**Background**
We sell cordless garden tools online. Many customers already own our 18 V slide packs and ask for a machine that mows by itself. We need a robotic lawn mower that stays inside a boundary wire and returns to its own charging station. It goes by parcel straight to private gardens, so damage in transit and mowers sent back as "too difficult" cost us directly. We plan 30,000 sets a year.

**Goals**
- Keep a lawn of 1,000 m² short, on slopes up to 30%.
- Cut at least 160 mm wide. The owner sets the height without tools, at least from 25 to 50 mm.
- Leave no more than 150 mm between the cut and the mower's flank.
- Run one hour on a charge, and recharge unattended within three hours.
- The owner can take out the pack by hand, and change blades with a common hand tool.

**Constraints**
- Pack: 18 V, 5.2 Ah, 94 Wh, 0.7 kg, about 120 mm long and 79 x 67 mm at its outer end, tapering inward by 0.5 degrees a side, on its own slide rails, with three blade slots 16 mm apart.
- Mower at most 650 mm long, 470 mm wide and 300 mm high, to pass under benches and shrubs.
- Complete set at most 12 kg without packing.
- Outdoors all season in sun, rain and wet grass; IP24.
- EN 50636-2-107. Blades at rest within two seconds of a stop command or of lifting, also after a single fault.
- No mains voltage inside the station.
- The packed set survives parcel drops from 0.8 m.
- Factory cost at most €210, for a shop price near €600.

## Design

**What the lawn asks**

I begin with the slope. I allow 8.5 kg for the mower and 2 kg for station and power unit. On 30% the weight pulls back with 24 N, and wet grass adds perhaps 8 N of rolling drag. That makes 32 N, or 1.6 N m at each of two driven wheels of 200 mm diameter. Gearmotors of 2.5 N m rated and 5 N m peak cover it. At 30 rpm the mower makes 0.31 m/s.

A 180 mm cut at that speed sweeps 0.18 x 0.31 x 3600 = about 200 m² an hour. Cutter, wheels and logic take about 70 W, so 94 Wh lasts 1.3 hours. With recharging, a 12-hour day gives roughly 700 m², which is nearly five passes a week over 1,000 m². Random overlap uses up much of that.

For rough handling I take a landing on one wheel at five times the weight: 8.5 x 9.81 x 5 = 420 N.

**Fitting cutter, wheels and pack under 300 mm**

Two driven rear wheels with two front casters steer by speed difference and turn on the spot. Steered front wheels would need another actuator and a linkage, which the cost aim doesn't allow. Driving at the rear also puts motors and pack over the wheels that must grip.

The cutter can't stand between the wheels: the motors' inner ends are only 44 mm apart, and its cup is 80 mm across. It goes 187 mm ahead of the axle, on the centre line. The pack could sit above it, but the height dial already reaches 244 mm, and 67 mm of battery on top would make 311 mm. So the pack slides in from the tail, beside the main switch. Its hatch has a turn button, so it opens by hand.

A centred disc leaves (420 - 180) / 2 = 120 mm uncut along a wall. An offset disc would do better on one side and worse on the other, and the mower would have to know which side it shows the wall.

**Blades that give way**

A rigid steel bar of 180 x 40 x 2 mm would carry about 19 J at 3400 rpm. I use three small blades that swing on shouldered screws; each carries about 1 J and folds back from a stone. They are stamped from 420 stainless and hardened. A 2.5 mm hex key changes them.

The motor drives the disc directly. Its 0.16 N m means 1.8 N at the blade tips, and it can peak at 0.3 N m. A belt would add bearings and a cover for no gain.

At the sides, with the shell centred, the tips are about 110 mm inside the skirt. A fixed guard rim hangs 3.5 mm below the blades, open only at the front where grass enters. Fins at a pitch of 26 mm under the tub keep a hand out from the tail.

**Height in one turn**

A motorised height setting costs another gearmotor and driver, so the owner turns a dial. An ordinary 7 mm pitch would need nearly six turns and could not carry a simple scale. I use six starts with a 42 mm lead: 343 degrees cover 20 to 60 mm. The cutter unit weighs about 10 N, so even without friction it turns the dial back with only 10 x 42 / 2π = 67 N mm. Thread friction and a foam ring under the dial must hold that, to be tested with the cutter running. The cup is glass-filled PP and the drum acetal.

**A dry chassis under a loose shell**

Tub and cover form one closed box, with the shell floating outside it. A fixed shell with a front bumper switch would miss side contacts. Four rubber posts give about 1.4 N/mm each, so the bump sensor trips within 4 mm at some 22 N. The chassis, about 7 kg, carries 0.34 J at full speed; the posts take 0.28 J over their 10 mm, and braking must take the rest.

The perimeter seal stands 4.8 mm high in a 3.4 mm groove, which squeezes it by 29%. A membrane lets the box breathe, so that cooling doesn't draw water past the seals.

A 1 mm steel tray of the tub's area would weigh about 1.4 kg. Glass-filled PP at 2.5 mm weighs about 0.5 kg, and one mould also forms the bosses, caster towers, axle seats and carrying handle.

**Keeping side loads out of the gearbox**

A wheel hung directly on the gearbox's 8 mm shaft would sit 43 mm from the flange. The landing load would bend that shaft with 18 N m, about 360 MPa. Each wheel therefore gets its own stainless spindle in two 6902 bearings, 17 mm apart. The outer bearing sees 420 x (1 + 19.5 / 17) = 900 N, against a static rating of about 2.2 kN, and the spindle stays under 30 MPa in bending, where its steel yields at about 200. The motor only turns it, through a 7 mm hexagon.

The housing is die-cast aluminium, with both bearing seats and the seal's seat bored in one chucking. The same unit serves left and right, which saves tooling.

**Processes at 30,000 a year**

This volume pays for injection moulds. ASA goes where the sun falls: shell, cover and tower. The skirt and station plate are PP, which takes knocks; the lid is PC. The wheel hubs are sintered and moulded into the wheels, so that the nut clamps steel on steel. Charging pins, caster stems and caster axles are headed, and flat gaskets are cut on steel-rule dies. Motors, bearings, shaft seals, display, switch, power unit and all screws but the blades' are bought.

**Docking and stopping**

Two fixed pins on the tower enter sprung bronze jaws behind the bumper. Flat pads would cost less but need a more exact approach and collect dirt. A separate sealed power unit feeds the station with 24 V. The charger gives 2.2 A, and the pins are live only while it finds the mower.

STOP sits in a window of the lid. Pressing it also releases the lid, whose two springs give 0.38 N m together against 0.26 N m of weight. STOP or an open lid clears a latch that removes the drive without the controller. Each caster drops 13 mm when the mower is lifted and trips its sensor after 9 mm; lifting the tail alone trips neither, and a tilt sensor that allows a 30% slope, or 17 degrees, would notice it too late.

If only the drive were cut, the disc would coast for five or six seconds. A relay on the main board must therefore join the cutter motor's leads through resistors once the latch is cleared, a caster's sensor trips or the power fails. A caster's sensor must cut the cutter's drive as well. None of this may need the controller, which alone brakes in the model so far: relay and casters' cut-off are still missing. The motor gives 0.16 N m at about 4 A, or 0.04 N m/A, and the disc with blades and rotor has 0.00028 kg m². With 2 ohms in the circuit the speed falls to 37% every 0.00028 x 2 / 0.04² = 0.35 s, so 1% is left after 1.6 s, and drag stops the rest. A motor constant a tenth lower makes it 2.0 s, so the resistors must suit measured motors.

**Leads, assembly and service**

The cutter's leads have a loop for 40 mm of travel. Those between cover and tub let the cover rise 200 mm, so their plugs can be reached. Main and front boards, casters and axle units go into the tub first, then the cutter, drum and disc. The loaded cover follows, then dial, lid and wheels, and last the shell and the hatch's turn button. Blades come off from below, and wheels once the shell is off; neither job opens the box.

**Check against the brief**

- Lawn of 1,000 m²: to be tested.
- Slope of 30%: met for drive torque, 1.6 of 2.5 N m. Wet grip needs friction of about 0.5 and is to be tested.
- Cut width and height: met, 180 mm (at least 160) and 20 to 60 mm (25 to 50).
- Uncut strip: met, 120 mm (at most 150).
- One hour's running: not shown. A new pack gives 1.3 hours at the assumed 70 W; the draw in wet grass and an aged pack have to be measured.
- Recharge in three hours: 5.2 / 2.2 = 2.4 hours plus the slow end of the charge; to be tested.
- Pack by hand, blades with a common tool: met.
- Pack fit: as drawn, 0.2 mm under its body and 0.35 mm on each side; to be tried with moulded bays and real packs.
- Size: met, about 583 x 420 x 273 mm of 650 x 470 x 300.
- Mass: 10.5 kg of 12 by estimate, without the boundary wire, its pegs and the ground nails. These must be weighed and stay within 1.5 kg.
- IP24, EN 50636-2-107 and parcel drops: to be tested, the last once the packing is designed.
- Sun: the outer parts of PP, PC, PA6 and TPE need UV-stabilised grades, which aren't specified yet.
- Blades at rest in two seconds: missed when only the tail is lifted, and after any stop if the controller has failed. Before release, each rear wheel needs a lift sensor too, which acts on the same relay. The axle units are screwed fast to the tub, so it has to be worked out how a wheel can drop there with its motor and seals, or how else its load can be sensed. The model still lacks these sensors, the relay and the casters' cut-off. With the last two, the calculation gives less than two seconds for STOP, the open lid and the casters' sensors, also with the controller failed. The time to rest must be tested for each, also after a single fault and on a 30% slope.
- No mains in the station: met, 24 V.
- Cost: not costed; the €210 needs quotes for parts and moulds. The hand dial, shared axle units, direct cutter drive and moulded chassis serve it.

Two more weak spots remain. At the 20 mm setting the guard clears the station's ridge by only about 3 mm while the rear wheels are still on the lawn, so the station needs firm, level ground, and a lower ridge if the wheels sink further. The shell's mounts have 13 mm screws, which mustn't be mixed up with the 16 mm ones used elsewhere: those would bottom in the two front bosses. One length must be found for all.

design.py (build123d, millimetres) builds the pieces and their assembly, and ends with product, the parts list, where each made piece names the folder of its shop programs. Its other words: bodies: what moves as one, the first standing still; joins: how the copies of a body hold; joints: a tree, each at 0 in the pose drawn; stops: copies that meet at the end of a range; couples: gears, screws, belts and cables; rolls: how it runs on the floor; springs: their two ends; cables: drawn only; order: each copy with the way it comes from, and how far; show: about six seconds of the product at work; along: threaded on before the wire is fixed; bends: pressed aside as the other moves; yearly: how many are made in a year; spec: the ratings, loads, sizes and flows of such a product; drives: what moves each axis; tolerances: datums, sizes and fits that matter, by piece. Part 1 of 4:

FILE: design.py
"""Boundary-wire robotic lawn mower, 18 V, standing nose first in its charging station.

Mower pieces are drawn with x toward the tail, the rear axle at x = 0 and the wheels' contact at z = 0.
Station pieces are drawn with the lawn at z = 0.
"""
import math
import multiprocessing
from bisect import bisect
from functools import cache

from build123d import *


def both(points):
    """Each point on the left and on the right."""
    return [(x, side * y, *rest) for x, y, *rest in points for side in (-1, 1)]


# ---------------------------------------------------------------- main sizes
WALL = 2.5
CORNER, ROOT = WALL / 2, WALL / 4  # radii inside the mouldings' corners, and at the roots of their ribs
AXLE_Z, WHEEL_R, WHEEL_W, WHEEL_Y = 100, 100, 36, 170
CUTTER_X, CUT_HEIGHT, CUT_LOW, CUT_HIGH = -187, 30, 20, 60
FLOAT = 10  # travel of the shell on its mounts; the bump sensor trips within 4, and the rest is the mower's braking way
TRACK_Z = 3  # the station's wheel lanes above the lawn
PILOT = {2.9: 2.32, 3.5: 2.8, 4.2: 3.36}  # cored holes for thread-forming screws, 0.8 d at the mouth

# ---------------------------------------------------------------- shell
SHELL_WALL = 3
SHELL_ROWS = [  # x, crown z, crease y z, foot of the crease dy dz, belly y z, edge y z
    (-428, 153, 110, 142, 2, 3, 130, 119, 145, 92),
    (-396, 167, 118, 154, 2, 3, 138, 129, 152, 98),
    (-350, 185, 127, 168, 2, 3, 147, 141, 160, 107),
    (-310, 200, 132, 183, 2, 3, 153, 152, 165, 113),
    (-271, 213, 134, 196, 2, 3, 156, 162, 169, 121),
    (-228, 226, 135, 209, 2, 3, 159, 173, 172, 129),
    (-185, 235, 136, 220, 2, 3, 161, 182, 175, 137),
    (-140, 242, 137, 227, 2, 3, 164, 190, 179, 145),
    (-110, 245, 138, 230, 2, 3, 170, 198, 184, 155),
    (-86, 247, 138, 232, 3, 2, 173, 208, 189, 175),
    (-60, 249, 137, 234, 3, 2, 172, 219, 191, 196),
    (-35, 251, 136, 236, 4, 2, 170, 226, 191, 208),
    (0, 252, 132, 238, 4, 3, 167, 229, 190, 215),
    (35, 253, 127, 240, 5, 4, 163, 231, 188, 217),
    (78, 251, 117, 241, 5, 4, 156, 231, 184, 215),
    (110, 248, 105, 240, 5, 4, 148, 229, 179, 212),
    (148, 243, 87, 236, 5, 4, 138, 225, 171, 208)]
SHELL_PLAN = [(-421, 0, 152), (-418, 42, 152), (-410, 82, 152), (-398, 118, 152), (-375, 168, 152), (-310, 215, 160), (-150, 232, 180),
              (20, 220, 210), (90, 194, 214), (113, 175, 216), (123, 150, 222), (134, 93, 236), (139, 50, 240), (141, 0, 242)]
SHELL_EDGE = [(-440, 148), (-404, 148), (-395, 146), (-376, 129), (-356, 111), (-346, 107), (-310, 113), (-228, 129), (-140, 145), (-122, 149),
              (-108, 156), (-86, 175), (-60, 196), (-35, 208), (0, 215), (35, 217), (78, 215), (108, 213), (122, 217), (133, 228), (141, 235), (170, 238)]
WINDOW_PLAN = [(-291, 0, 208), (-288, 35, 208), (-279, 68, 207), (-261, 88, 208), (-226, 95, 216), (-147, 98, 231), (-74, 97, 239), (-9, 93, 244),
               (37, 87, 247), (63, 78, 247), (75, 62, 248), (79, 31, 250), (80, 0, 251)]
WINDOW_LIP = [(-310, 196), (-261, 202), (-226, 210), (-147, 226), (-74, 235.5), (-9, 239), (63, 241), (100, 242)]
BADGE_PLAN = [(-380, 0, 172), (-378, 35, 172), (-371, 62, 172), (-361, 70, 175), (-345, 71, 180), (-339, 62, 184), (-339, 30, 186), (-339, 0, 187)]
MOUNTS = [(-215, 135), (108, 130)]  # each on both sides
MOUNT_TOP, MOUNT_SPIGOT = 195, (6.4, 2.5)  # the spigot is the stop for the screw that holds the rubber
MAGNET_SEAT = 6.15  # for a glued 6 mm magnet
FLOAT_PEGS = [(-315, 170.5), (98, 223)]  # x, lower end
PEG_GAP, PEG_COLLARS = 3, (177, 231.5)  # room under each peg, and the tops of the collars that stop them
SKIRT_TABS = [(-288, 156, 114), (-152, 166.5, 140), (108, 150, 207), (119.5, 119, 213)]  # x, y, top
BUMPER_TABS = [(-322, 152, 109), (-398, 66, 142)]

# ---------------------------------------------------------------- skirt and bumper
SKIRT_WALL, SEAM_X, ARCH_R, BRIDGE_Y = 3.2, -306, 111, 196
SKIRT_ROWS = [  # shoulder x y z, top of the upper wall x y z, rise of the ledge, foot's flare, lip under the side panel
    (-423, 0, 90, -418, 0, 148, 3, 3, 0),
    (-421, 44, 90, -415, 43, 148, 3, 3, 0),
    (-414, 86, 90, -407, 84, 148, 4, 3, 0),
    (-402, 124, 90, -392, 120, 144, 5, 3, 0),
    (-383, 155, 90, -371, 143, 125, 7, 4, 0),
    (-360, 172, 90, -353, 156, 109, 8, 5, 0),
    (-333, 180, 90, -331, 160, 109, 9, 6, 0),
    (-303, 184, 91, -303, 164, 114, 9, 7, 0),
    (-292, 184, 93, -292, 165, 116, 9, 7, 1),
    (-276, 180, 97, -276, 167, 120, 7, 6, 9),
    (-213, 181, 107, -213, 171, 132, 6, 7, 14),
    (-150, 184, 118, -150, 176, 143, 6, 7, 15),
    (-134, 187, 121, -134, 178, 146, 6, 7, 13),
    (-118, 197, 124, -118, 180, 151, 7, 7, 3),
    (-104, 203, 127, -104, 183, 159, 7, 7, 0),
    (-69, 203, 144, -69, 189, 189, 6, 7, 0),
    (-30, 203, 164, -30, 189, 209, 5, 7, 0),
    (3, 203, 177, 3, 188, 215, 5, 7, 0),
    (41, 203, 179, 41, 186, 217, 5, 7, 0),
    (79, 203, 179, 79, 182, 215, 6, 7, 0),
    (106, 200, 179, 100, 178, 213, 7, 7, 0),
    (126, 185, 180, 112, 171, 214, 7, 7, 0),
    (137, 158, 181, 120, 151, 216, 7, 7, 0),
    (144, 120, 181, 127, 117, 222, 7, 7, 0),
    (150, 60, 181, 135, 59, 230, 7, 7, 0),
    (152, 0, 181, 138, 0, 233, 7, 7, 0)]
SKIRT_FOOT = [(-450, 36), (-300, 36), (-110, 32), (-90, 31), (-82, 34), (-68, 54), (-54, 80), (-46, 90), (-18, 105), (12, 116), (60, 116), (110, 116), (140, 113), (180, 106)]
TAIL_GAP_Y, TAIL_BAR_Z, TAIL_FLANGE_X = 108, 128, 145.5
PIN_Y, PIN_Z, PIN_D = 34, 114, 6
STRIP_Z, STRIP_PEGS = 81, (-84, 0, 84)

# ---------------------------------------------------------------- lid and stop bar
LID_WALL, LID_SHOULDER = 2.4, 6
LID_PLAN = [(-280, 0, 216), (-278, 30, 217), (-272, 56, 219), (-262, 76, 221), (-243, 84, 226), (-209, 85, 232), (-143, 85, 242), (-76, 84, 249),
            (-13, 81, 253), (31, 77, 255), (53, 70, 255), (62, 54, 255), (64, 27, 255), (65, 0, 255)]
LID_EDGE = [(-300, 212), (-280, 216), (-261, 221), (-209, 232), (-143, 242), (-76, 249), (-13, 253), (31, 255), (90, 255)]
LID_CROWN = [(-290, 225), (-262, 236), (-235, 243), (-187, 253), (-112, 262), (-60, 265), (0, 266), (40, 266), (75, 264)]
LID_HINGE, LID_EAR_Y, LID_OPEN = (-268, 211), 33.5, 80
LID_RESTS = both([(-74, 63, 249.4)])
LID_BAND = 48, 1.2  # half its width, and its rise
LID_MAGNET, LID_PIN = (-11, 30, 255.6), 35  # the magnet lies over a sensor on the console board
# Two torsion springs on the hinge pins throw the lid open, with 0.19 N m each against the 0.26 N m of its weight
LID_SPRING_WIRE, LID_SPRING_R, LID_SPRING_COILS, LID_SPRING_PITCH, LID_SPRING_FREE = 1.3, 2.6, 12, 1.4, 85  # FREE: degrees that the shut lid winds them
LID_SPRING_LEGS, LID_SPRING_Y, LID_PAD_X = ((13, 16), (9, 21)), (-10.8, 28.2), -274.7  # length and splay of the legs on the lid's pads and on the console; where the lid's legs lie
LID_LUG_Y, LID_LUG_T, LID_PIN_Y = 8.1, 3, 5  # a lug on the console carries the inner end of each pin, and keeps its spring on it
STOP_X, STOP_Y, STOP_TOP, STOP_PAD = (15, 46), 55, 272, (38, 0.8)
STOP_HINGE, STOP_PRESS, STOP_FLOOR, CATCH_Y, CATCH_Z = (47, 243), 10, 238, 32, 261
STOP_SPRING, STOP_MAGNET_X, STOP_MAGNET_Z, SPRING_SIZE, SPRING_LENGTH = (27, 38), 24, 244.5, (5, 0.5), STOP_TOP - 2.3 - STOP_FLOOR

# ---------------------------------------------------------------- drive wheels and axles, measured outward from the middle plane
FACE_R, RIM_R, TREAD_R, LUGS = 81, 88.5, 93, 20
WEB_Z, WEB, RIM_SPAN, TYRE_HOOK = -5, 2.8, (-14.5, 15), (2.5, 7)  # the hook: its reach and width
WHEEL_SPRUE, HOOK_HALF, SHUT_OFF = (30, 4.6), 2.8, 3.5  # radius and size; half the tip of a wheel face's hook, and the lean of its sides
HUB_ENDS, HUB_BOSS, HUB_HEX, HUB_FLANGE, NAVE = (-5.5, 4.6), 17, 30, (-2.4, 1.6), (40, 4.2)  # a steel hub, and the nave that is moulded round it
SPINDLE_D, SPINDLE_COLLAR, SEAL_TRACK, SEAL_LEAD_IN, HUB_BORE, SPINDLE_FLATS = 15, 17, 14, (2.6, 20), 10, 8.2  # the lead-in's length and angle are those of DIN 3760
COLLAR_Y, MOTOR_FLANGE_Y, HOUSING_Y, AXLE_GASKET = 121.8, (123, 127), 163, (43, 48, 1.5)
BEARING_Y, BEARING_D, BEARING_W, SEAL_D, SEAL_W = (130, 147), 28, 7, 24, 7  # 6902 bearings, 14 x 24 x 7 lip seal
HOUSING_RING, HOUSING_RECESS, HOUSING_STOCK = (28, 1.5), (32, 1.15), 0.4  # O-ring round the motor's pilot; its recess; stock on the cast flange
SPINDLE_Y, DRIVE_HEX, DRIVE_HEX_DEPTH = (129, 186), 7, 10
SOCKET_DRILL, SPINDLE_THREAD, CENTRE_HOLE = (7.1, 13), (8, 176.4), 2
SEAT_RELIEF = 2, 0.2  # width and depth of the grinding wheel's run-out on each side of the collar
GEARMOTOR_D, GEARMOTOR_END, FLANGE, FLANGE_HOLE = 42, 22, 51, 20

# ---------------------------------------------------------------- casters
CASTER_X, CASTER_Y, CASTER_R, CASTER_W, TRAIL, CASTER_DROP = -318, 95, 35, 24, 22, 13  # the lift sensor trips after 9 of the drop
FORK_IN, FORK_OUT, FORK_CROWN, FORK_TOP = 14, 18.5, 73, 87
STEM_D, STEM_HOLE, TOWER_TOP, CASTER_AXLE_D = 7.9, 7.85, 116, 6
CLIP_Z = TOWER_TOP + 1 + CASTER_DROP
STEM_TOP = CLIP_Z + 5
STEM_PIN = STEM_D, STEM_TOP - FORK_CROWN, 7, CLIP_Z - FORK_CROWN, 1, 12, 2.5  # shank; groove for a DIN 6799 clip, its place and width; head
AXLE_PIN = CASTER_AXLE_D, 2 * FORK_OUT + 2.5, 5, 2 * FORK_OUT - 0.8, 0.8, 10, 2
CAP_SEAT, CAP_TOP, CAP_EAR, CAP_RING = 111, STEM_TOP + 9, 17, (15, 1.5)
RING_LEAD_IN = 1.6, 18  # length and angle of the cones on tower and cap that lead the O-ring in, ISO 3601-2
RING_Z = CAP_SEAT + 1.3  # the ring lies on four steps, past the cap's cone

# ---------------------------------------------------------------- chassis
RIM_Z, TUB_X, TUB_Y, TUB_R, FLANGE_W = 130, (-352, 121), 116, 32, 15.5
FLOOR_Z, WELL_Z, WELL_X = 88, 64, (-82, -60)
ROOF = [(-380, 147), (-350, 160), (-290, 183), (-259, 194), (-226, 204), (-147, 220), (-74, 229), (-9, 234), (62, 236), (100, 230), (140, 220)]
SEAL_OUT, SEAL_SIZE, GROOVE = 1.5, (3.1, 4.8), (4.2, 3.4)  # the seal's middle outside the wall; widths and heights
COVER_SCREWS = both([(-362.5, 72), (-295, 126.5), (-190, 126.5), (-120, 126.5), (-48, 126.5), (52, 126.5), (130.5, 92)])
MOUNT_HOLE, FLOAT_PEG_D, MOUNT_BEAD = 20, 10, (8.1, 5.6)  # the bead on a mount's ring: radius, height
ROOF_SCREWS, ROOF_SEAT = both([(-283, 60)]), (181, 187.6)  # they tie the roof to two posts of the tub
HANDLE_X, HANDLE_Y, HANDLE_Z, HANDLE_WALL = 144, 55, (86, 104), 3
COMB_X, COMB_Y, COMB_Z, COMB_FINS = (-30, 20), 91, 34, 8  # fins that keep a hand from reaching the blades from the tail
SPRUE_AT = (-45, 0)  # the root of the sprue stays on, as a tooth amid them

# ---------------------------------------------------------------- cutter and its height drive
CUP_R, CUP_LENGTH, CUP_OVER_CUT, KEY_SPAN, KEY_W, CABLE_U, PLUG_WINDOW = 40, 130, 26, (8, 64), 4, 63.5, (13, 15)
GUARD_RIM, GUARD_MOUTH = (-23.5, -29.5), -49  # the rim hangs 3.5 below the blades, but for its mouth ahead of this x; at the lowest cut it clears the station's ridge
LEAD, STARTS, TOOTH, FIRST_TOOTH, TEETH = 42, 6, (2.5, 2, 4.9), 77.5, 7  # tooth: depth, crest, root
DOME_R, DOME_Z, SLEEVE_Z, TUBE_TOP, TUBE_R = 73, 104, 96, 154, 43
DRUM_TOP, LUG_Z, LUG_SPAN, DRUM_HEX = 219.5, 162, 50, 24
BELLOWS_SCREW_R, CUTTER_MOTOR, CUTTER_SCREW_R = 66, (57, 56), 19
HUB_SEAT, DISC_R, DISC_SCREW_R, BLADE_R = -17, 74, 12, 64
HUB_SIZES = 16, 34, 14, 5  # boss, flange and spigot across; flange thick
HUB_SPAN, SHAFT_END = (-19, -6), -16.5  # the shaft ends on the floor of the hub's bore
BLADE, BLADE_HOLE, BLADE_BEVEL, BLADE_LAND = (35, 18, 0.6), (9, 6.6), 20, 0.1  # the hole from the inner end, and its size
BLADE_SCREW = 9, 2.4, 6.4, 1, 7, 2.5  # head and shoulder, each across and high; length of the M4 thread; key
DIAL_FLOOR, DIAL_Z, DIAL_R, DIAL_TOP, BEZEL_HALF, DIAL_SEAL = 224, 226, 47.5, 244, 58, (90, 96.4, 3)
BEZEL_FOOT = DIAL_FLOOR + 1.3  # the bezel stands on four pads: its rim clears the rounded corner of its field, and rain runs out under it
BEZEL_SCREWS, VENT_AT = both([(-51.5, 30), (51.5, 30)]), (44, 44)  # from the dial's axis
DIAL_SWEEP, DIAL_AT = (CUT_HIGH - CUT_LOW) / LEAD * 360, (CUT_HEIGHT - CUT_LOW) / LEAD * 360
DIAL_STOP = (360 - DIAL_SWEEP) / 2  # width of the dial's tab and of its stop, degrees
POINTER = 180 - DIAL_STOP - DIAL_AT

# ---------------------------------------------------------------- console
KEYPAD_X, KEYPAD_Y, KEYPAD_Z, KEY_D = (-112, 0), 57, 254.8, 8.4
DISPLAY_X, DISPLAY_Y = (-77, -44), 29
KEYS = [(x, y) for x in (-35, -22) for y in (-23, -7.5, 8, 23.5, 39)] + [(x, y) for x in (-73, -61, -49) for y in (-39, 39)] + [(-22, -39)]
FOIL_T, PILLOW, KEY_SWITCH, KEY_PLAY = 0.25, (9.6, 0.5, 60), 1.6, 0.15  # a pillow is embossed higher than its key's stroke of 0.4, which takes 2.3 N
FINGER_RECESS = 59.2, 29, 243  # in the console's tail: x, half its width, floor
KEY_FEET = both([(-29, 47), (-82.5, 39), (-17, 15.5)])
RAIN_AT, RAIN_Z, RAIN_PAD = [(-81, -91.5), (-66, -91.5)], 230.3, 5.3

# ---------------------------------------------------------------- battery bay and charging contacts
BAY_Y, BAY_Z, BAY_HALF, BAY_X, BAY_SEAT, BAY_BACK, BAY_FACE = -13, 177, (40, 34), 6, 127, 128, 130.5
GRIP, GRIP_X = 13, 92  # room for a finger on each side of the pack, and where it begins
BAY_SCREW_Y, SWITCH_Y, SWITCH_X = 62.5, 76, 118.9
BAY_SCREWS = [(side * BAY_SCREW_Y, dz) for side in (-1, 1) for dz in (-28, 28)]  # these, hinge and latch from the bay's middle
HATCH_X, HATCH_HALF, HATCH_HINGE, HATCH_KNUCKLE, HATCH_OPEN, LATCH_Y = (133.7, 142.3), (58, 39), (138.8, -64), 13, 150, 65
HATCH_WALL, HATCH_PIN = 2.4, 35
HATCH_RIB, HATCH_RIBS, HATCH_RIB_PITCH = 1.8, (7, 3), (9, 28)  # ribs along and across the hatch keep it flat on its seal
BAY_FOAM, HATCH_FOAM, HATCH_BEAD, LATCH_BEVEL, LATCH_T = 1.5, 3, 1.4, 1.6, 3.4
PACK_LENGTH, PACK_BLADES, PACK_BLADE_Z, TERMINAL_NECK = 120, (-16, 0, 16), 28.5, 5.4
CATCH_WINDOW, HATCH_PAD, HATCH_PAD_Z, PAD_LAND = (9, 106, 116), (50, 20, 8), -14, 0.4  # the pad is squeezed 1 by the pack
CONTACT_SEAT, CONTACT_W, CONTACT_T, CONTACT_R, CONTACT_HOLE = (TUB_X[0], TUB_X[0] + 3.2), 26, 0.5, 1.5, 4.3
CONTACT_LEGS, CONTACT_LEAN, CONTACT_FLARE = (12, 26.8, 7), 10, 35  # base, jaw and tip; as docked, the jaws lie 0.2 in the pin
CONTACT_FREE = 4  # degrees that each jaw is bent further than it sits: the pin spreads it by 2.1, against 6 N
M4_NUT, M5_NUT, LUG_T, LUG_REACH = 3.2, 4.7, 0.75, 17  # heights of the nuts; a ring terminal's thickness and length

# ---------------------------------------------------------------- boards (size; place; holes from the middle)
BOARD_T = 1.6
MAIN_BOARD, MAIN_BOARD_AT, MAIN_BOARD_HOLES = (80, 176), (68, 0, 80), both([(-35, 83), (35, 83), (-35, 28), (35, 28)])
FRONT_BOARD, FRONT_BOARD_AT, FRONT_BOARD_HOLES = (24, 136), (-334, 0, 100), both([(0, 22), (0, 63)])
CONSOLE_BOARD, CONSOLE_BOARD_AT, CONSOLE_BOARD_HOLES = (96, 102), (-55, 0, 243.5), both([(-43, 46), (44, 46)]) + [(-43, 0), (44, 0)]
HALL_BOARD, HALL_HOLE, HALL_PEG = (14, 5, 36), 18, 7  # width, length beyond the sensor and behind it; screw and peg from the sensor
MAIN_SOCKETS = {"left motor": (-33, -56), "right motor": (-33, 56), "cutter": (-32, -12), "cutter sensors": (-34, 12), "battery": (32, 68), "switch": (32, 44),
                "charge": (33, 12), "console": (33, -10), "front": (33, -56)}
FRONT_SOCKETS = {"main": (6, -8), "bump": (6, 11), "left lift": (6, -46), "right lift": (6, 46)}
CONSOLE_SOCKETS = {"main": (-40, -22), "stop": (43, -24), "rain": (-35, -44)}  # on its underside
HALL_SOCKET = (0, -30)
STOP_BOARD_Z, BUMP_BOARD_Z = STOP_FLOOR - WALL, FLOAT_PEGS[0][1] - PEG_GAP - WALL
BUMP_SEAT = Pos(FLOAT_PEGS[0][0], 0) * Rot(0, 0, 90)  # its screw stands behind the peg, where the roof is high
STATION_SOCKETS = {"supply": (28, 19), "pins": (6, 19), "lamps": (-10, 21), "loop": (-30, 19)}

# ---------------------------------------------------------------- charging station
PLATE_PLAN = [(-492, 0), (-490, 100, 60), (-455, 172, 110), (-380, 216, 110), (110, 226, 10)]  # right half, with corner radii
PLATE_Z, RIDGE_Z, PLINTH_Z, PLATE_WALL = 8, 14, 26, 3.4
WHEEL_GUIDE = [(-232, 134), (-190, 130), (-128, 176), (-140, 188), (-232, 188)]
NAIL_HOLES = [(-419, 148, PLATE_Z), (-212, 168, 13), (43, 172, TRACK_Z)]  # the ground nails stay in the lawn and are left out
WIRE_CLIPS, CLIP_TOE = (-323, -233, -150, 72), (3, 5)  # a hook under each square hole holds the boundary wire on the centre line
TOWER_X, TOWER_SEAM, TOWER_Y = (-477, -432), -445, 106
HOOD_X, HOOD_SEAM_Z = (-478, -340), (194, 239)
HOOD_TOP = [(-490, 197.5), (-400, 234), (-330, 251)]  # an arc
BACK_FEET, FRONT_FEET, TOWER_SCREWS, HOOD_TAB_X = both([(-463, 76)]), both([(-438.5, 76)]), [(86, 50), (86, 178)], -450
SEAM_LAP, HOOD_LAP, TOWER_DRAIN, PLINTH_RIBS = 3, 4, (-449, 0), (25, 66, 86)
STATION_BOARD, STATION_BOARD_AT, STATION_BOARD_HOLES = (100, 62), (-465, 72), both([(0, 44)])
PIN_COLLAR, PIN_STUD, PIN_SEAT = (10, 2.5), (5, 18), 4.5
PIN_TIP, LAMP_Y, LAMP_Z, FIELD_BOSS_Y = -370, (-38, -20, 22), 229, 59
INLET, LOOP_TERMINALS, BACK_SEAT = (60, 125), [(-69.5, 125), (-50.5, 125)], (-476, -472.5)  # y, z in the tower's back, and the x of their seats
POWER_UNIT_AT = (-582, 68)


# ================================================================ ways to draw
def tan(degrees):
    return math.tan(math.radians(degrees))


def polar(r, degrees):
    return r * math.cos(math.radians(degrees)), r * math.sin(math.radians(degrees))


def cut(*tools):
    add(list(tools), mode=Mode.SUBTRACT)


def keep(tool):
    add(tool, mode=Mode.INTERSECT)


def along_x(y=0, z=0):
    """A place whose own z runs along +x and whose own x along +y."""
    return Plane((0, y, z), x_dir=(0, 1, 0), z_dir=(1, 0, 0)).location


def along_y(x=0, z=0, side=1):
    """A place whose own z runs outward on that side, and whose own x along +x."""
    return Plane((x, 0, z), x_dir=(1, 0, 0), z_dir=(0, side, 0)).location


def rod(d, z0, z1, at=(0, 0), draft=0):
    """A round of diameter d at z0 that narrows toward z1 by the draft."""
    base, h = Plane((*at, z0), z_dir=(0, 0, z1 - z0)), abs(z1 - z0)
    return Solid.make_cone(d / 2, d / 2 - h * tan(draft), h, base) if draft else Solid.make_cylinder(d / 2, h, base)


def slab(x0, x1, y0, y1, z0, z1, r=0, draft=0):
    """A block with these sizes and corner radius at z0, that narrows toward z1 by the draft."""
    with BuildPart() as block:
        for z, less in ((z0, 0), (z1, abs(z1 - z0) * tan(draft))):
            with BuildSketch(Plane.XY.offset(z)), Locations(((x0 + x1) / 2, (y0 + y1) / 2)):
                w, h = abs(x1 - x0) - 2 * less, abs(y1 - y0) - 2 * less
                RectangleRounded(w, h, max(r - less, 0.3)) if r else Rectangle(w, h)
        loft(ruled=True)
    return block.part.solid()


def flat(points, z=0):
    return Wire.make_polygon([(x, y, z) for x, y in points])


def moved_in(points, by):
    """An open line moved to its left by a distance."""
    ways = [(Vector(*b) - Vector(*a)).normalized() for a, b in zip(points, points[1:])]
    lefts = [Vector(-w.Y, w.X) for w in (ways[0], *ways, ways[-1])]
    shifts = [(a + b) * (by / (1 + a.dot(b))) for a, b in zip(lefts, lefts[1:])]
    return [(x + s.X, y + s.Y) for (x, y), s in zip(points, shifts)]


def prism(points, z0, z1, draft=0):
    """A polygon (anticlockwise) at z0 that narrows toward z1 by the draft."""
    top = moved_in([points[-1], *points, points[0]], abs(z1 - z0) * tan(draft))[1:-1]
    return Solid.make_loft([flat(points, z0), flat(top, z1)], ruled=True)


def hexagon(across, z0, z1, draft=0, r=0):
    body = prism([polar(across / math.sqrt(3), 60 * k) for k in range(6)], z0, z1, draft)
    return body.fillet(r, [edge for edge in body.edges() if abs((edge % 0).Z) > 0.5]) if r else body


def turned(profile, r=0):
    """A profile of (radius, z) points revolved about z, with a rounding radius as a third item where a corner is round."""
    with BuildPart() as body:
        with BuildSketch(Plane.XZ) as section:
            with BuildLine():
                Polyline([p[:2] for p in profile], close=True)
            make_face()
            for x, z, radius in (p for p in profile if len(p) > 2):
                fillet(section.vertices().sort_by_distance((x, z, 0))[0], radius)
        revolve(axis=Axis.Z)
    return body.part.solid()


def across(points, y0, y1):
    """A side profile of (x, z) points, with a radius as a third item where a corner is round, drawn from y0 to y1."""
    with BuildPart() as body:
        with BuildSketch(Plane.XZ.offset(-y0)) as section:
            with BuildLine():
                Polyline([p[:2] for p in points], close=True)
            make_face()
            for x, z, radius in (p for p in points if len(p) > 2):
                fillet(section.vertices().sort_by_distance((x, z, 0))[0], radius)
        extrude(amount=y1 - y0, dir=(0, 1, 0))
    return body.part.solid()


def rounded(body, r, *ends):
    """A body with the edges of its ends rounded: 0 is its lowest face, -1 its highest."""
    faces = body.faces().sort_by(Axis.Z)
    return body.fillet(r, [edge for end in ends for edge in faces[end].edges()])


def rib(half, root, tip, y0, y1, draft=0.6):
    """A rib along y that stands on a wall at z = root, with round roots."""
    way, narrow = math.copysign(1, tip - root), half - abs(tip - root) * tan(draft)
    side = [(half + 1, root - way), (half + 1, root), (half, root, ROOT), (narrow, tip)]
    return across(side + [(-x, *rest) for x, *rest in side[::-1]], y0, y1)


def seams(part):
    """The edges along which the last feature of a part meets what was there before."""
    return part.edges(Select.NEW)


def rooted(feature, wall, r):
    """A feature on a patch of wall, with a round root."""
    with BuildPart() as patch:
        add(wall)
        add(feature)
        fillet(seams(patch), r)
    return patch.part


def corners(body):
    """The edges at which a body's faces meet at more than 20 degrees."""
    normals = lambda edge: [face.normal_at(edge @ 0.5) for face in body.faces() if edge in face.edges()]
    return body.edges().filter_by(lambda edge: Vector.get_angle(*normals(edge)) > 20)


def slopes_of(rows, places):
    """Slopes for curves through all rows that never overshoot them."""
    rates = [[(v - u) / (s1 - s0) for u, v in zip(a, b)] for a, b, s0, s1 in zip(rows, rows[1:], places, places[1:])]
    return [rates[0], *([2 * p * q / (p + q) if p * q > 0 else 0 for p, q in zip(a, b)] for a, b in zip(rates, rates[1:])), rates[-1]]


def between(rows, s, places=None):
    """The row at s on those curves."""
    places = places or [row[0] for row in rows]
    slopes, k = slopes_of(rows, places), min(max(bisect(places, s) - 1, 0), len(rows) - 2)
    h = places[k + 1] - places[k]
    t = (s - places[k]) / h
    return [(1 + 2 * t) * (1 - t) ** 2 * a + t * (1 - t) ** 2 * h * p + t * t * (3 - 2 * t) * b + t * t * (t - 1) * h * q
            for a, b, p, q in zip(rows[k], rows[k + 1], slopes[k], slopes[k + 1])]


def spread(a, b, count):
    return [a + (b - a) * k / (count - 1) for k in range(count)]


def curve(points):
    return Edge.make_spline([Vector(*p) for p in points], parameters=list(range(len(points))))


def under(line, lift=0, floor=-40, half=300):
    """All that lies under a smooth side line of (x, z) points."""
    points = [Vector(x, -half, z + lift) for x, z in line]
    ways = [Vector(1, 0, slope) for _, slope in slopes_of(line, [x for x, _ in line])]
    spans = [Edge.make_bezier(a, a + u * (b.X - a.X) / 3, b - v * (b.X - a.X) / 3, b) for a, b, u, v in zip(points, points[1:], ways, ways[1:])]
    rest = Wire.make_polygon([points[-1], (points[-1].X, -half, floor), (points[0].X, -half, floor), points[0]], close=False)
    return Solid.extrude(Face(Wire([*spans, *rest.edges()])), (0, 2 * half, 0))


def closed_curve(half, every=5):
    """A smooth symmetric loop through a right half of points, in short spans."""
    loop = [Vector(p) for p in half] + [Vector(x, -y, z) for x, y, z in half[-2:0:-1]]
    way = lambda k: (loop[(k + 1) % len(loop)] - loop[k - 1]) / 2
    return [Edge.make_spline((loop + loop[:1])[k:k + every + 1], [way(k), way((k + every) % len(loop))], parameters=list(range(every + 1)), scale=False) for k in range(0, len(loop), every)]


def outline(plan, grow, z, draft):
    """A symmetric outline at height z. plan: its right half from nose to tail, each (x, y, the height at which it has that size)."""
    line = Edge.make_spline([Vector(x, y) for x, y, _ in plan], tangents=[(0, 1), (0, -1)])
    places = [line.param_at_point((x, y, 0)) for x, y, _ in plan[1:-1]]
    points = []
    for s in spread(0, 1, 61):
        at, way = line @ s, line % s
        out = grow + (between(plan, s, [0, *places, 1])[2] - z) * tan(draft)
        points.append((at.X - way.Y * out, (at.Y + way.X * out) * (0 < s < 1), z))
    halves = [[Vector(x, side * y, z) for x, y, z in points] for side in (1, -1)]
    return Wire([Edge.make_spline(half, [Vector(0, side * line.length / 60), Vector(0, -side * line.length / 60)], parameters=list(range(61)), scale=False)
                 for half, side in zip(halves, (1, -1))])


def standing(plan, grow, z0, z1, draft):
    """An outline drawn up from z0 to z1; it narrows upward by the draft."""
    return Solid.make_loft([outline(plan, grow, z, draft) for z in (z0, z1)], ruled=True)


def band(rails):
    """A solid whose sides are ruled from each rail (a list of points) to the next, with flat ends."""
    lines = [curve(rail) for rail in rails]
    sides = [Face.make_surface_from_curves(a, b) for a, b in zip(lines, [*lines[1:], lines[0]])]
    ends = [Face(Wire.make_polygon([rail[k] for rail in rails])) for k in (0, -1)]
    return Solid(Shell([*sides, *ends])).fix()


def boss(screw, z0, z1, at=(0, 0)):
    """A screw boss from its seat at z0 to its root at z1."""
    return rod(2 * screw, z0, z1, at, -0.6)


def pilot(screw, z0, z1, at=(0, 0)):
    return rod(PILOT[screw], z0, z1, at, 0.55)


# ================================================================ floating shell
@cache
def shell_form(depth):
    """The shell's swept body, at a depth under its skin."""
    sections = []
    for row in (between(SHELL_ROWS, x) for x in spread(SHELL_ROWS[0][0], SHELL_ROWS[-1][0], 37)):
        x, crown, yc, zc, dy, dz, yb, zb, ye, ze = row
        deck = [(yc * t, crown - (crown - zc) * t * t) for t in spread(-1, 1, 9)]
        a, c = Vector(yc + dy, zc - dz), Vector(ye + 2, ze - 6)
        b = Vector(yb, zb) * 2 - (a + c) / 2
        b = Vector(min(b.X, ye - 2), b.Y)
        flank = [tuple(a * (1 - t) ** 2 + b * (2 * t * (1 - t)) + c * t * t)[:2] for t in spread(0, 1, 7)]
        line = moved_in([*((-y, z) for y, z in flank[::-1]), *deck, *flank], -depth)
        line = [(x, y, z) for y, z in line]
        feet = [(x, line[k][1] + side, line[k][2] - 14 - depth) for k, side in ((-1, 1), (0, -1))]
        edges = [curve(line[:7]), Edge.make_line(line[6], line[7]), curve(line[7:16]), Edge.make_line(line[15], line[16]), curve(line[16:])]
        sections.append(Wire([*edges, *Wire.make_polygon([line[-1], *feet, line[0]], close=False).edges()]))
    return Solid.make_loft(sections)


def shell_room(depth):
    """The hollow under the shell, less the lip round its window."""
    with BuildPart() as room:
        add(shell_form(depth))
        keep(standing(SHELL_PLAN, -depth, 70, 270, 2))
        cut(standing(WINDOW_PLAN, depth, 180, 270, -2) - under(WINDOW_LIP))
    return room.part


def shell_roof(x, y):
    """The height of the shell's inner face over a point."""
    return max(p.Z for p, _ in shell_form(SHELL_WALL).find_intersection_points(Axis((x, y, 0), (0, 0, 1))))


def cross_ribs(side, at):
    """Four ribs round a boss; side: the (radius, z) points of their outer edge, from below."""
    rib = Pos(at) * (across([*((-r, z) for r, z in side[::-1]), *side], -2, 2) & slab(-40, 40, -0.7, 0.7, side[0][1], side[-1][1], 0, -0.6))
    return [rib, rib.rotate(Axis((*at, 0), (0, 0, 1)), 90)]


def make_shell():
    with BuildPart() as shell:
        add(shell_form(0))
        keep(standing(SHELL_PLAN, 0, 60, 280, 2))
        cut(shell_room(SHELL_WALL))
        cut(under(SHELL_EDGE))
        cut(standing(WINDOW_PLAN, 0, 170, 280, -2))
        cut(standing(BADGE_PLAN, 0, 160, 200, -3) - shell_form(0.6))
        # bosses for the mounts, the skirt and the bumper, and the pegs that limit the float
        (spigot_d, spigot), hole = MOUNT_SPIGOT, lambda x, y, z: pilot(4.2, z - 1, min(shell_roof(x, abs(y) + 2) - 0.5, z + 35.5), (x, y))
        stems = [boss(4.2, z, 260, (x, y)) - hole(x, y, z) for x, y, z in both(SKIRT_TABS + BUMPER_TABS)]
        stems += [boss(4.2, MOUNT_TOP, 260, at) + rod(spigot_d, MOUNT_TOP - spigot, MOUNT_TOP, at) + cross_ribs([(8.4, MOUNT_TOP), (9.6, 260)], at) - hole(*at, MOUNT_TOP - spigot)
                  for at in both(MOUNTS)]
        stems += [rod(FLOAT_PEG_D, z, 260, (x, 0), -0.6) + cross_ribs([(4.5, z + 10.5), (16, z + 22), (17, 260)], (x, 0))
                  - rod(MAGNET_SEAT, z - 1, z + 3, (x, 0)) - rod(5.4, z + 2, shell_roof(x, 0) - 1, (x, 0), 0.5) for x, z in FLOAT_PEGS]
        add(shell_form(SHELL_WALL / 2) & Compound([s.solid() for s in stems]))
    return shell.part


@cache
def skirt_form(depth):
    """The body that skirt and bumper wrap, at a depth under its skin."""
    places = [0]
    for a, b in zip(SKIRT_ROWS, SKIRT_ROWS[1:]):
        places.append(places[-1] + math.dist(a[:2], b[:2]))
    rails = []
    for s in spread(0, places[-1], 101):
        x, y, z, xt, yt, zt, rise, flare, lip = between(SKIRT_ROWS, s, places)
        out = Vector(x - xt, y - yt)
        width, out = out.length, out.normalized()
        wall = lambda height: flare * (z - height) / (z - 32)
        profile = [(wall(15) + lip, 15), (wall(41) + lip, 41), (wall(49), 49), (0, z), (tan(3) * (zt - z - rise) - width, z + rise), (-width - tan(3) * (250 - zt), 250)]
        profile = moved_in(profile, depth)
        profile[0], profile[-1] = (profile[0][0], 15 - depth), (profile[-1][0], 250 + depth)
        rails.append([(x + out.X * d, (y + out.Y * d) * (0 < s < places[-1] - 1), h) for d, h in profile])
    rings = [closed_curve(rail) for rail in zip(*rails)]
    sides = [Face.make_surface_from_curves(*pair) for a, b in zip(rings, rings[1:]) for pair in zip(a, b)]
    return Solid(Shell([*sides, Face(Wire(rings[0])), Face(Wire(rings[-1]))])).fix()


def ahead_of_seam(gap):
    return across([(-460, 0), (SEAM_X - 5 + gap, 0), (SEAM_X + 10 + gap, 260), (-460, 260)], -260, 260)


def tab(x, y, top, grow=0):
    """A screw tab that reaches from the upper wall in under the shell."""
    if not -380 < x < 115:  # at nose and tail
        return slab(x + math.copysign(24, x), x - math.copysign(6 + grow, x), y - 7 - grow, y + 7 + grow, top - 2.8, top, 4)
    return slab(x - 7 - grow, x + 7 + grow, y - math.copysign(6 + grow, y), y + math.copysign(30, y), top - 2.8, top, 4)


def skirt_ring(tabs):
    with BuildPart() as ring:
        add(skirt_form(0))
        cut(skirt_form(SKIRT_WALL) - [tab(*t) for t in both(tabs)])
        keep(under(SHELL_EDGE, -0.3))
        cut(under(SKIRT_FOOT))
        cut(*(rod(4.6, z - 4, z + 1, (x, y)) for x, y, z in both(tabs)))
    return ring.part


def wheel_arch():
    return along_y(0, AXLE_Z) * rod(2 * ARCH_R, -BRIDGE_Y, BRIDGE_Y)


def tail_gap(less=0):
    half = [(TAIL_GAP_Y - 8 + less, TAIL_BAR_Z - less, 12 + less), (TAIL_GAP_Y + 5 + less, 270)]
    return Rot(0, 0, -90) * across([(-y, *rest) for y, *rest in half[::-1]] + half, 100, 180)


def make_skirt():
    with BuildPart() as skirt:
        add(skirt_ring(SKIRT_TABS))
        cut(ahead_of_seam(0.2), wheel_arch())
        add(slab(TAIL_FLANGE_X, 170, -115, 115, TAIL_BAR_Z - 5, 190, 0, -0.8) & tail_gap(3) & skirt_form(SKIRT_WALL / 2))  # a return flange stiffens the opening's rim
        cut(tail_gap())
    return skirt.part


def bumper_holes():
    """Slots for the charging pins, and holes for the pegs of the nose strip."""
    return [*(along_x(y, PIN_Z) * slab(-15, 15, -6, 6, -405, -430, 5, -3) for y in (-PIN_Y, PIN_Y)), *(along_x(y, STRIP_Z) * rod(5, -430, -400) for y in STRIP_PEGS)]


def make_bumper():
    with BuildPart() as bumper:
        add(skirt_ring(BUMPER_TABS))
        keep(ahead_of_seam(-0.2))
        cut(*bumper_holes())
    return bumper.part


def make_nose_strip():
    with BuildPart() as strip:
        add(along_x(0, STRIP_Z) * slab(-127, 127, -7.5, 7.5, -395, -432, 6, 2))
        keep(Pos(-3.6, 0, 0) * skirt_form(0))
        cut(skirt_form(0))
        for y in STRIP_PEGS:
            x = min(p.X for p, _ in skirt_form(0).find_intersection_points(Axis((0, y, STRIP_Z), (1, 0, 0))))
            add(along_x(y, STRIP_Z) * (rod(5, x - 1.5, x + 3.5, draft=0.7) - rod(2, x, x + 4)))
    return strip.part


# ================================================================ lid and stop bar
def lid_band(depth):
    """A low band that runs from the dome to the stop bar's window."""
    (half, rise), sections = LID_BAND, []
    for k, x in enumerate(spread(CUTTER_X, STOP_X[0] + 5, 9)):
        top = between(LID_CROWN, x)[1] - depth + (rise if k else -rise)
        line = [(x, y, top - 9 * (y / 100) ** 2) for y in spread(-half, half, 5)]
        sections.append(Wire([curve(line), *Wire.make_polygon([line[-1], *((x, side * (half + 18), top - 10) for side in (1, -1)), line[0]], close=False).edges()]))
    return Solid.make_loft(sections)


@cache
def lid_form(depth, round_shoulder=True):
    sections = []
    for x in spread(LID_CROWN[0][0], LID_CROWN[-1][0], 16):
        top = between(LID_CROWN, x)[1] - depth
        line = [(x, 100 * t, top - 9 * t * t) for t in spread(-1, 1, 5)]
        sections.append(Wire([curve(line), *Wire.make_polygon([line[-1], (x, 100, 190 - depth), (x, -100, 190 - depth), line[0]], close=False).edges()]))
    with BuildPart() as form:
        add(Solid.make_loft(sections))
        keep(standing(LID_PLAN, -depth, 180, 280, 3))
        if round_shoulder:
            fillet(form.faces().sort_by(Axis.Z)[-1].edges(), LID_SHOULDER - depth)
        add(Pos(CUTTER_X, 0, -depth) * turned([(0, 225), (58 - depth, 225), (46 - depth / 2, 253, 14 - depth), (0, 256)]))  # dome over the dial
        add(lid_band(depth))
    return form.part


def stop_window(grow=0):
    return slab(STOP_X[0] - 5.5 - grow, STOP_X[1] + 1.5 + grow, -STOP_Y - 1.5 - grow, STOP_Y + 1.5 + grow, 248, 280, 8, -3)


def catch_notch(y):
    return slab(STOP_X[1], STOP_X[1] + 6.2, y - 4, y + 4, CATCH_Z, 275, 0, -3)


def make_lid():
    (hx, hz), rear, (*magnet, seat) = LID_HINGE, STOP_X[1], LID_MAGNET
    with BuildPart() as lid:
        add(lid_form(0, round_shoulder=False))
        cut(under(LID_EDGE))
        cut(lid_form(LID_WALL, round_shoulder=False))
        fillet(lid.edges().sort_by(SortBy.LENGTH)[-4:-2], LID_SHOULDER - LID_WALL)  # inside the shoulder
        stems = [rod(6, z, 268, (x, y), -1) - rod(3.4, z - 1, z + 8.5, (x, y), 1) for x, y, z in LID_RESTS]  # posts that keep the lid off the keys
        stems += [rod(9.6, seat, 268, magnet, -0.6) - rod(MAGNET_SEAT, seat - 1, seat + 3, magnet) - rod(5.4, seat + 2, seat + 8, magnet, 0.5)]
        stems += [slab(LID_PAD_X - 8, LID_PAD_X, y - 2, y + 2, hz + 8, 240, 0, -1) for y in LID_SPRING_Y]  # pads for the springs' legs
        stems += [across([(hx - 4.7, hz - 4.7, 4.6), (hx + 3.5, hz - 4.7, 3.4), (hx + 4.5, 245), (hx - 5.7, 245)], y - 3, y + 3)
                  & slab(hx - 9, hx + 9, y - 1.1, y + 1.1, hz - 5, 246, 0, -0.6) for y in (-LID_EAR_Y, LID_EAR_Y)]  # ears of the hinge
        # a ledge for each catch of the stop bar, under a notch of the window
        stems += [slab(rear + 3.4, rear + 8.5, y - 6, y + 6, CATCH_Z - 2.2, 268, 0, -1) for y in (-CATCH_Y, CATCH_Y)]
        add(lid_form(LID_WALL / 2, round_shoulder=False) & Compound([s.solid() for s in stems]))
        fillet(seams(lid).filter_by(lambda edge: edge.length > 8 and edge.center().X < STOP_X[0]), ROOT)
        cut(stop_window(), catch_notch(-CATCH_Y), catch_notch(CATCH_Y), *(along_y(hx, hz) * rod(3.3, y - 3, y + 3) for y in (-LID_EAR_Y, LID_EAR_Y)))
        fillet(lid.edges().sort_by(SortBy.LENGTH)[-2:], LID_SHOULDER)
    return lid.part


def lid_spring_path():
    """From the tip of the lid's leg to that of the console's, round own z; the legs point toward +y."""
    (first, a), (last, b) = LID_SPRING_LEGS
    turns = LID_SPRING_COILS + (180 - a - b) / 360
    coil = Rot(0, 0, 180 + a) * Edge.make_helix(LID_SPRING_PITCH, LID_SPRING_PITCH * turns, LID_SPRING_R)
    return [Edge.make_line(coil @ 0 + polar(first, 90 + a), coil @ 0), coil, Edge.make_line(coil @ 1, coil @ 1 + polar(last, 90 - b))]


def make_lid_spring():
    (first, coil, last), d = lid_spring_path(), LID_SPRING_WIRE
    with BuildPart() as spring:
        add(rod(2 * LID_SPRING_R + d + 0.04, -d / 2 - 0.02, (coil @ 1).Z + d / 2 + 0.02))
        add([Solid.make_cylinder(d / 2, leg.length, Plane(leg @ 0, z_dir=leg % 0)) for leg in (first, last)])
        Hole(LID_SPRING_R - d / 2 - 0.02)
    return spring.part


def make_stop_spring():
    outer, wire = SPRING_SIZE
    return ring(outer - 2 * wire, outer, SPRING_LENGTH)


def make_stop_bar():
    (x0, x1), (hx, hz), (sx, sy) = STOP_X, STOP_HINGE, STOP_SPRING
    with BuildPart() as bar:
        add(slab(x0 - 1, x1 + 0.5, -STOP_Y, STOP_Y, 244, STOP_TOP, 7, 2))
        fillet(bar.faces().sort_by(Axis.Z)[-1].edges(), 5)
        add(slab(x0 + 5.5, x1 - 6, -STOP_PAD[0], STOP_PAD[0], STOP_TOP, STOP_TOP + STOP_PAD[1], 3, 60))  # raised pad
        with BuildPart(mode=Mode.SUBTRACT) as hollow:
            add(slab(x0 + 1.3, x1 - 1.8, -STOP_Y + 2.3, STOP_Y - 2.3, 243.9, STOP_TOP - 2.3, 4.7, 2))
            fillet(hollow.faces().sort_by(Axis.Z)[-1].edges(), 2.7)
        for side in (-1, 1):
            # cheek with the pivot hole and a heel that stands on the floor of the pocket
            add(across([(hx - 12, 247), (hx - 11, 244.5), (hx - 3, hz - 3.6), (hx + 3, STOP_FLOOR), (hx + 5.5, STOP_FLOOR), (hx + 5.5, hz + 3.6, 2), (hx - 3, 247)],
                       *sorted((side * (STOP_Y - 3), side * (STOP_Y + 0.4)))) - slab(0, 70, 2.2 - STOP_Y, STOP_Y - 2.2, STOP_FLOOR - 1, 248, 0, 2))
            cut(along_y(hx, hz, side) * rod(3.3, STOP_Y - 9, STOP_Y + 2))
            catch = across([(x1 - 1, CATCH_Z + 0.2), (x1 + 4.9, CATCH_Z + 0.3), (x1 + 4.9, CATCH_Z + 0.6), (x1 + 2.9, CATCH_Z + 3.6), (x1 - 1, CATCH_Z + 3.6)], -50, 50)
            add(catch & slab(x1 - 3, x1 + 6, side * CATCH_Y - 3, side * CATCH_Y + 3, CATCH_Z, CATCH_Z + 4, 0, 2))
            add(rod(9, 256, STOP_TOP - 2, (sx, side * sy), -1) - rod(5.4, 255, STOP_TOP - 2.3, (sx, side * sy), 1))
        at, z = (STOP_MAGNET_X, 0), STOP_MAGNET_Z
        add(rod(9.6, z, STOP_TOP - 2, at, -0.6) - rod(MAGNET_SEAT, z - 1, z + 3, at) - rod(5.4, z + 2, STOP_TOP - 2.3, at, 0.5))
    return bar.part

# ================================================================ drive wheels (own z outward, z = 0 amid the tread)
def double_d(d, flats, z0, z1, draft=0):
    return rod(d, z0, z1, draft=draft) & slab(-d, d, -flats / 2, flats / 2, z0, z1, 0, draft)


def hub_seat(z0, z1):
    """Fits the flats of the spindle."""
    return double_d(HUB_BORE + 0.1, SPINDLE_FLATS + 0.1, z0, z1)


def make_wheel_hub():
    """The wheel nut clamps it to the spindle's shoulder, steel on steel; its hexagon drives the wheel."""
    with BuildPart() as hub:
        add([rod(HUB_BOSS, *HUB_ENDS), hexagon(HUB_HEX, *HUB_FLANGE)])
        cut(hub_seat(*HUB_ENDS))
    return hub.part


def make_wheel():
    web, (inner, outer), (nave_d, nave_top) = WEB_Z + WEB, RIM_SPAN, NAVE
    with BuildPart() as wheel:
        add(turned([(0, WEB_Z), (RIM_R - 2.8, WEB_Z, WEB / 2), (RIM_R - 2.4, inner), (RIM_R - 0.2, inner), (RIM_R, WEB_Z), (RIM_R - 0.3, outer),
                    (RIM_R - 2.4, outer), (RIM_R - 2.9, web, WEB / 2), (nave_d / 2, web, WEB / 2), (nave_d / 2 - 0.15, nave_top), (0, nave_top)]))
        with PolarLocations(0, 6, 30):  # spokes; the wheel face lands on their outer ends
            add(along_x() * prism([(-1.1, web - 1), (1.1, web - 1), (0.8, 11), (-0.8, 11)], nave_d / 2 - 1, RIM_R - 1.5)
                & across([(0, -4), (95, -4), (95, 12), (62, 12), (nave_d / 2 + 1, nave_top - 0.4), (0, nave_top - 0.4)], -5, 5))
        fillet(seams(wheel).filter_by(lambda edge: edge.length > 2.5), WEB / 4)
        add(rod(WHEEL_SPRUE[1], WEB_Z, inner, (WHEEL_SPRUE[0], 0), 1))  # the root of the sprue stays on behind the web, where it touches nothing
        cut(rod(HUB_BOSS, *HUB_ENDS), hexagon(HUB_HEX, *HUB_FLANGE))
        with PolarLocations(0, 3):  # windows for the hooks of the wheel face
            cut(slab(FACE_R - 6, FACE_R - 1.9, -5, 5, -6, 0, 0, -1))
        with PolarLocations(0, 6):  # slots for the keys of the tyre
            cut(slab(RIM_R - 5, RIM_R + 2, -3, 3, 5, 16, 0, -1))
    return wheel.part


def make_tyre():
    """Its outer lip and six hooks on the inner side grip the rim between them, and six keys drive it."""
    half, bore, (inner, outer) = WHEEL_W / 2, 0.98 * RIM_R, RIM_SPAN  # stretched 2 % onto the rim
    with BuildPart() as tyre:
        add(turned([(bore, -half + 1), (TREAD_R - 0.5, -half + 1), (TREAD_R, 0), (TREAD_R - 0.5, half, 1.5), (FACE_R + 0.5, half), (FACE_R + 0.5, outer), (bore, outer)]))
        for side, turn in ((1, 0), (-1, 180 / LUGS)):
            with PolarLocations(0, LUGS, turn):
                add(prism([(TREAD_R - 2, -4), (WHEEL_R, -2.4), (WHEEL_R, 2.4), (TREAD_R - 2, 4)], 0, side * (half - 1.5), 2))
        with PolarLocations(0, 2 * LUGS):  # ribs on the side wall
            add(slab(FACE_R + 2.5, TREAD_R - 2.5, -2, 2, half, half + 0.8, 0, 15))
        with PolarLocations(0, 6):
            add(slab(RIM_R - 3, RIM_R + 1, -2.9, 2.9, 5.2, 16))
        reach, width = TYRE_HOOK
        with PolarLocations(0, 6, 30):
            add(across([(bore - reach, inner), (bore - reach, inner - 1.2), (bore - 0.5, -half + 1), (bore + 2, -half + 1), (bore + 2, inner)], -width / 2, width / 2))
    return tyre.part


def wheel_face_form(depth):
    with BuildPart() as form:
        add(turned([(0, 11 - depth), (FACE_R - depth, 11 - depth), (FACE_R - 0.5 - depth, 19 - depth), (0, 19.5 - depth)]))
        with BuildPart(mode=Mode.SUBTRACT):  # three dished fields between the spokes and the rim
            add(turned([(0, 15.6 - depth), (69 + depth / 2, 14 - depth), (75 + depth / 2, 21 - depth), (0, 21)]))
            with PolarLocations(0, 3):
                cut(along_x() * prism([(-14 + depth / 2, 10 - depth), (14 - depth / 2, 10 - depth), (5 - depth / 2, 22 - depth), (-5 + depth / 2, 22 - depth)], 0, 90))
            cut(rod(40 - depth, 10 - depth, 23 - depth, draft=30))
    return form.part


def hook_sides():
    """A hook of the wheel face tapers toward its tip, so that the halves of the mould shut on a slope beside it."""
    return slab(60, 100, -HOOK_HALF, HOOK_HALF, WEB_Z - 3.5, 22, 0, -SHUT_OFF)


def barb_notch():
    """The room above a barb of the wheel face, through which the mould reaches it."""
    barb, top = WEB_Z - 0.1, 22
    side = [(FACE_R - 2, barb), (FACE_R + 1, barb), (FACE_R + 1 + (top - barb) * tan(SHUT_OFF), top), (FACE_R - 2 - (top - barb) * tan(0.6), top)]
    return across(side, -8, 8) & hook_sides()  # it notches the rim


def make_wheel_face():
    out, tip = FACE_R - 2, WEB_Z - 3.5
    with BuildPart() as face:
        add(wheel_face_form(0))
        cut(wheel_face_form(2))
        with PolarLocations(0, 3):
            add(across([(out - 2.2, 17.5), (out + 0.8, 17.5), (out + 0.8, WEB_Z - 0.6), (out - 0.8, tip), (out - 1.8, tip)], -8, 8) & hook_sides())
            add(slab(out - 2.1, out + 0.6, -6, 6, 11, 17.5, 0, -1))  # its root closes the rim behind the notch
            cut(barb_notch())
    return face.part


# ================================================================ axle units (own z outward, z = 0 in the mower's middle plane)
FLANGE_HOLES = [(a * FLANGE_HOLE, b * FLANGE_HOLE) for a in (-1, 1) for b in (-1, 1)]


def square_flange(z0, z1, hole, draft=0):
    return slab(-FLANGE / 2, FLANGE / 2, -FLANGE / 2, FLANGE / 2, z0, z1, 5.5, draft) - [rod(hole, z1 + 0.1, z0 - 0.1, at, draft) for at in FLANGE_HOLES]


def make_gearmotor():
    with BuildPart() as motor:
        add(turned([(0, GEARMOTOR_END), (19, GEARMOTOR_END), (20.5, GEARMOTOR_END + 2), (20.5, 72), (GEARMOTOR_D / 2, 72), (GEARMOTOR_D / 2, MOTOR_FLANGE_Y[0]), (0, MOTOR_FLANGE_Y[0])]))
        add(square_flange(*MOTOR_FLANGE_Y, 4.5))
        add(rod(BEARING_D - 0.04, MOTOR_FLANGE_Y[1], BEARING_Y[0]) - rod(23, MOTOR_FLANGE_Y[1], BEARING_Y[0]))  # pilot; it shuts the bearings in
        cut(rod(8.1, 108, 130), rod(16.2, 104, 108.4))
    return motor.part


def make_gearmotor_shaft():
    with BuildPart() as shaft:
        add(rod(16, 104.2, 108.2))
        add(rod(8, 108, SPINDLE_Y[0] - 0.5))
        add(hexagon(DRIVE_HEX, SPINDLE_Y[0] - 0.5, SPINDLE_Y[0] + DRIVE_HEX_DEPTH - 0.5) & rod(8, 120, 150))
    return shaft.part


def make_axle_gasket():
    return ring(*AXLE_GASKET)


def axle_housing_casting():
    seat = MOTOR_FLANGE_Y[1]
    face = seat - HOUSING_STOCK
    with BuildPart() as casting:
        add(square_flange(face, seat + 3.5, 4.9, 2))
        add(turned([(0, seat), (19, seat), (19, seat + 3.5), (17.6, seat + 5), (16.6, BEARING_Y[1] + BEARING_W + 1.5), (15, BEARING_Y[1] + BEARING_W + 3.5), (14.7, HOUSING_Y), (0, HOUSING_Y)]))
        with PolarLocations(0, 4):
            add(across([(15, seat + 3), (24, seat + 3), (15, seat + 22)], -1.3, 1.3) & along_x() * prism([(-1.3, seat + 3), (1.3, seat + 3), (0.7, seat + 23), (-0.7, seat + 23)], 10, 30))
        # cored 0.5 under the bores
        step = BEARING_Y[1] + BEARING_W - 0.4
        cut(turned([(0, face), (BEARING_D / 2 - 0.5, face), (BEARING_D / 2 - 0.9, step), (SEAL_D / 2 - 0.5, step), (SEAL_D / 2 - 0.7, step + SEAL_W + 0.5), (7.6, step + SEAL_W + 0.5), (7.5, HOUSING_Y), (0, HOUSING_Y)]))
    return casting.part


def housing_bore():
    """The O-ring's recess, and the seats of the 6902 bearings and of the shaft seal, each with its lead-in."""
    seat, step = MOTOR_FLANGE_Y[1], BEARING_Y[1] + BEARING_W + 0.1
    r, floor, mouth, recess = BEARING_D / 2, step + SEAL_W + 0.4, HOUSING_RECESS[0] / 2, seat + HOUSING_RECESS[1]
    return [(mouth, seat), (mouth, recess), (r + 0.25, recess), (r, recess + 0.25), (r, step), (SEAL_D / 2 + 0.5, step), (SEAL_D / 2, step + 0.5), (SEAL_D / 2, floor), (8, floor), (8, HOUSING_Y)]


def make_axle_housing():
    with BuildPart() as housing:
        add(axle_housing_casting())
        split(bisect_by=Plane.XY.offset(MOTOR_FLANGE_Y[1]), keep=Keep.TOP)  # the flange is faced
        cut(turned([(0, MOTOR_FLANGE_Y[1]), *housing_bore(), (0, HOUSING_Y)]))
    return housing.part


def spindle_profile(stock=0):
    """Bearing seats, the seal's track with a cone that leads the lip over the flats, the hub's seat, and the thread. stock: on seats and track, for grinding."""
    (y0, y1), (inner, outer), (cone, angle), shoulder, hub = SPINDLE_Y, BEARING_Y, SEAL_LEAD_IN, WHEEL_Y + HUB_ENDS[0], WHEEL_Y + HUB_ENDS[1] - 0.3
    r, collar, track, seat, m = (d / 2 for d in (SPINDLE_D, SPINDLE_COLLAR, SEAL_TRACK, HUB_BORE, SPINDLE_THREAD[0]))
    return [(r - 0.5, y0), (r + stock, y0 + 0.5 + stock), (r + stock, inner + BEARING_W), (collar, inner + BEARING_W), (collar, outer), (r + stock, outer), (r + stock, outer + BEARING_W),
            (track + stock, outer + BEARING_W + 0.5), (track + stock, shoulder - cone - stock / tan(angle)),
            (track - cone * tan(angle), shoulder), (seat, shoulder), (seat, hub - 0.5), (seat - 0.5, hub), (m, hub), (m, y1 - 1), (m - 1, y1)]


def make_spindle():
    (y0, y1), shoulder, (d, depth) = SPINDLE_Y, WHEEL_Y + HUB_ENDS[0], SOCKET_DRILL
    with BuildPart() as spindle:
        add(turned([(0, y0), *spindle_profile(), (CENTRE_HOLE * tan(30), y1), (0, y1 - CENTRE_HOLE)]))
        for y in (BEARING_Y[0] + BEARING_W - SEAT_RELIEF[0], BEARING_Y[1]):
            cut(Pos(0, 0, y) * ring(SPINDLE_D - 2 * SEAT_RELIEF[1], SPINDLE_COLLAR, SEAT_RELIEF[0]))
        cut(*(slab(-7, 7, side * SPINDLE_FLATS / 2, side * 8, shoulder, y1) for side in (-1, 1)))
        cut(turned([(0, y0), (d / 2, y0), (d / 2, y0 + depth), (0, y0 + depth + d / 2 * tan(20))]), hexagon(DRIVE_HEX + 0.1, y0, y0 + DRIVE_HEX_DEPTH))
    return spindle.part


def ring(bore, outside, width):
    with BuildPart() as part:
        add(rod(outside, 0, width))
        cut(rod(bore, 0, width))
    return part.part
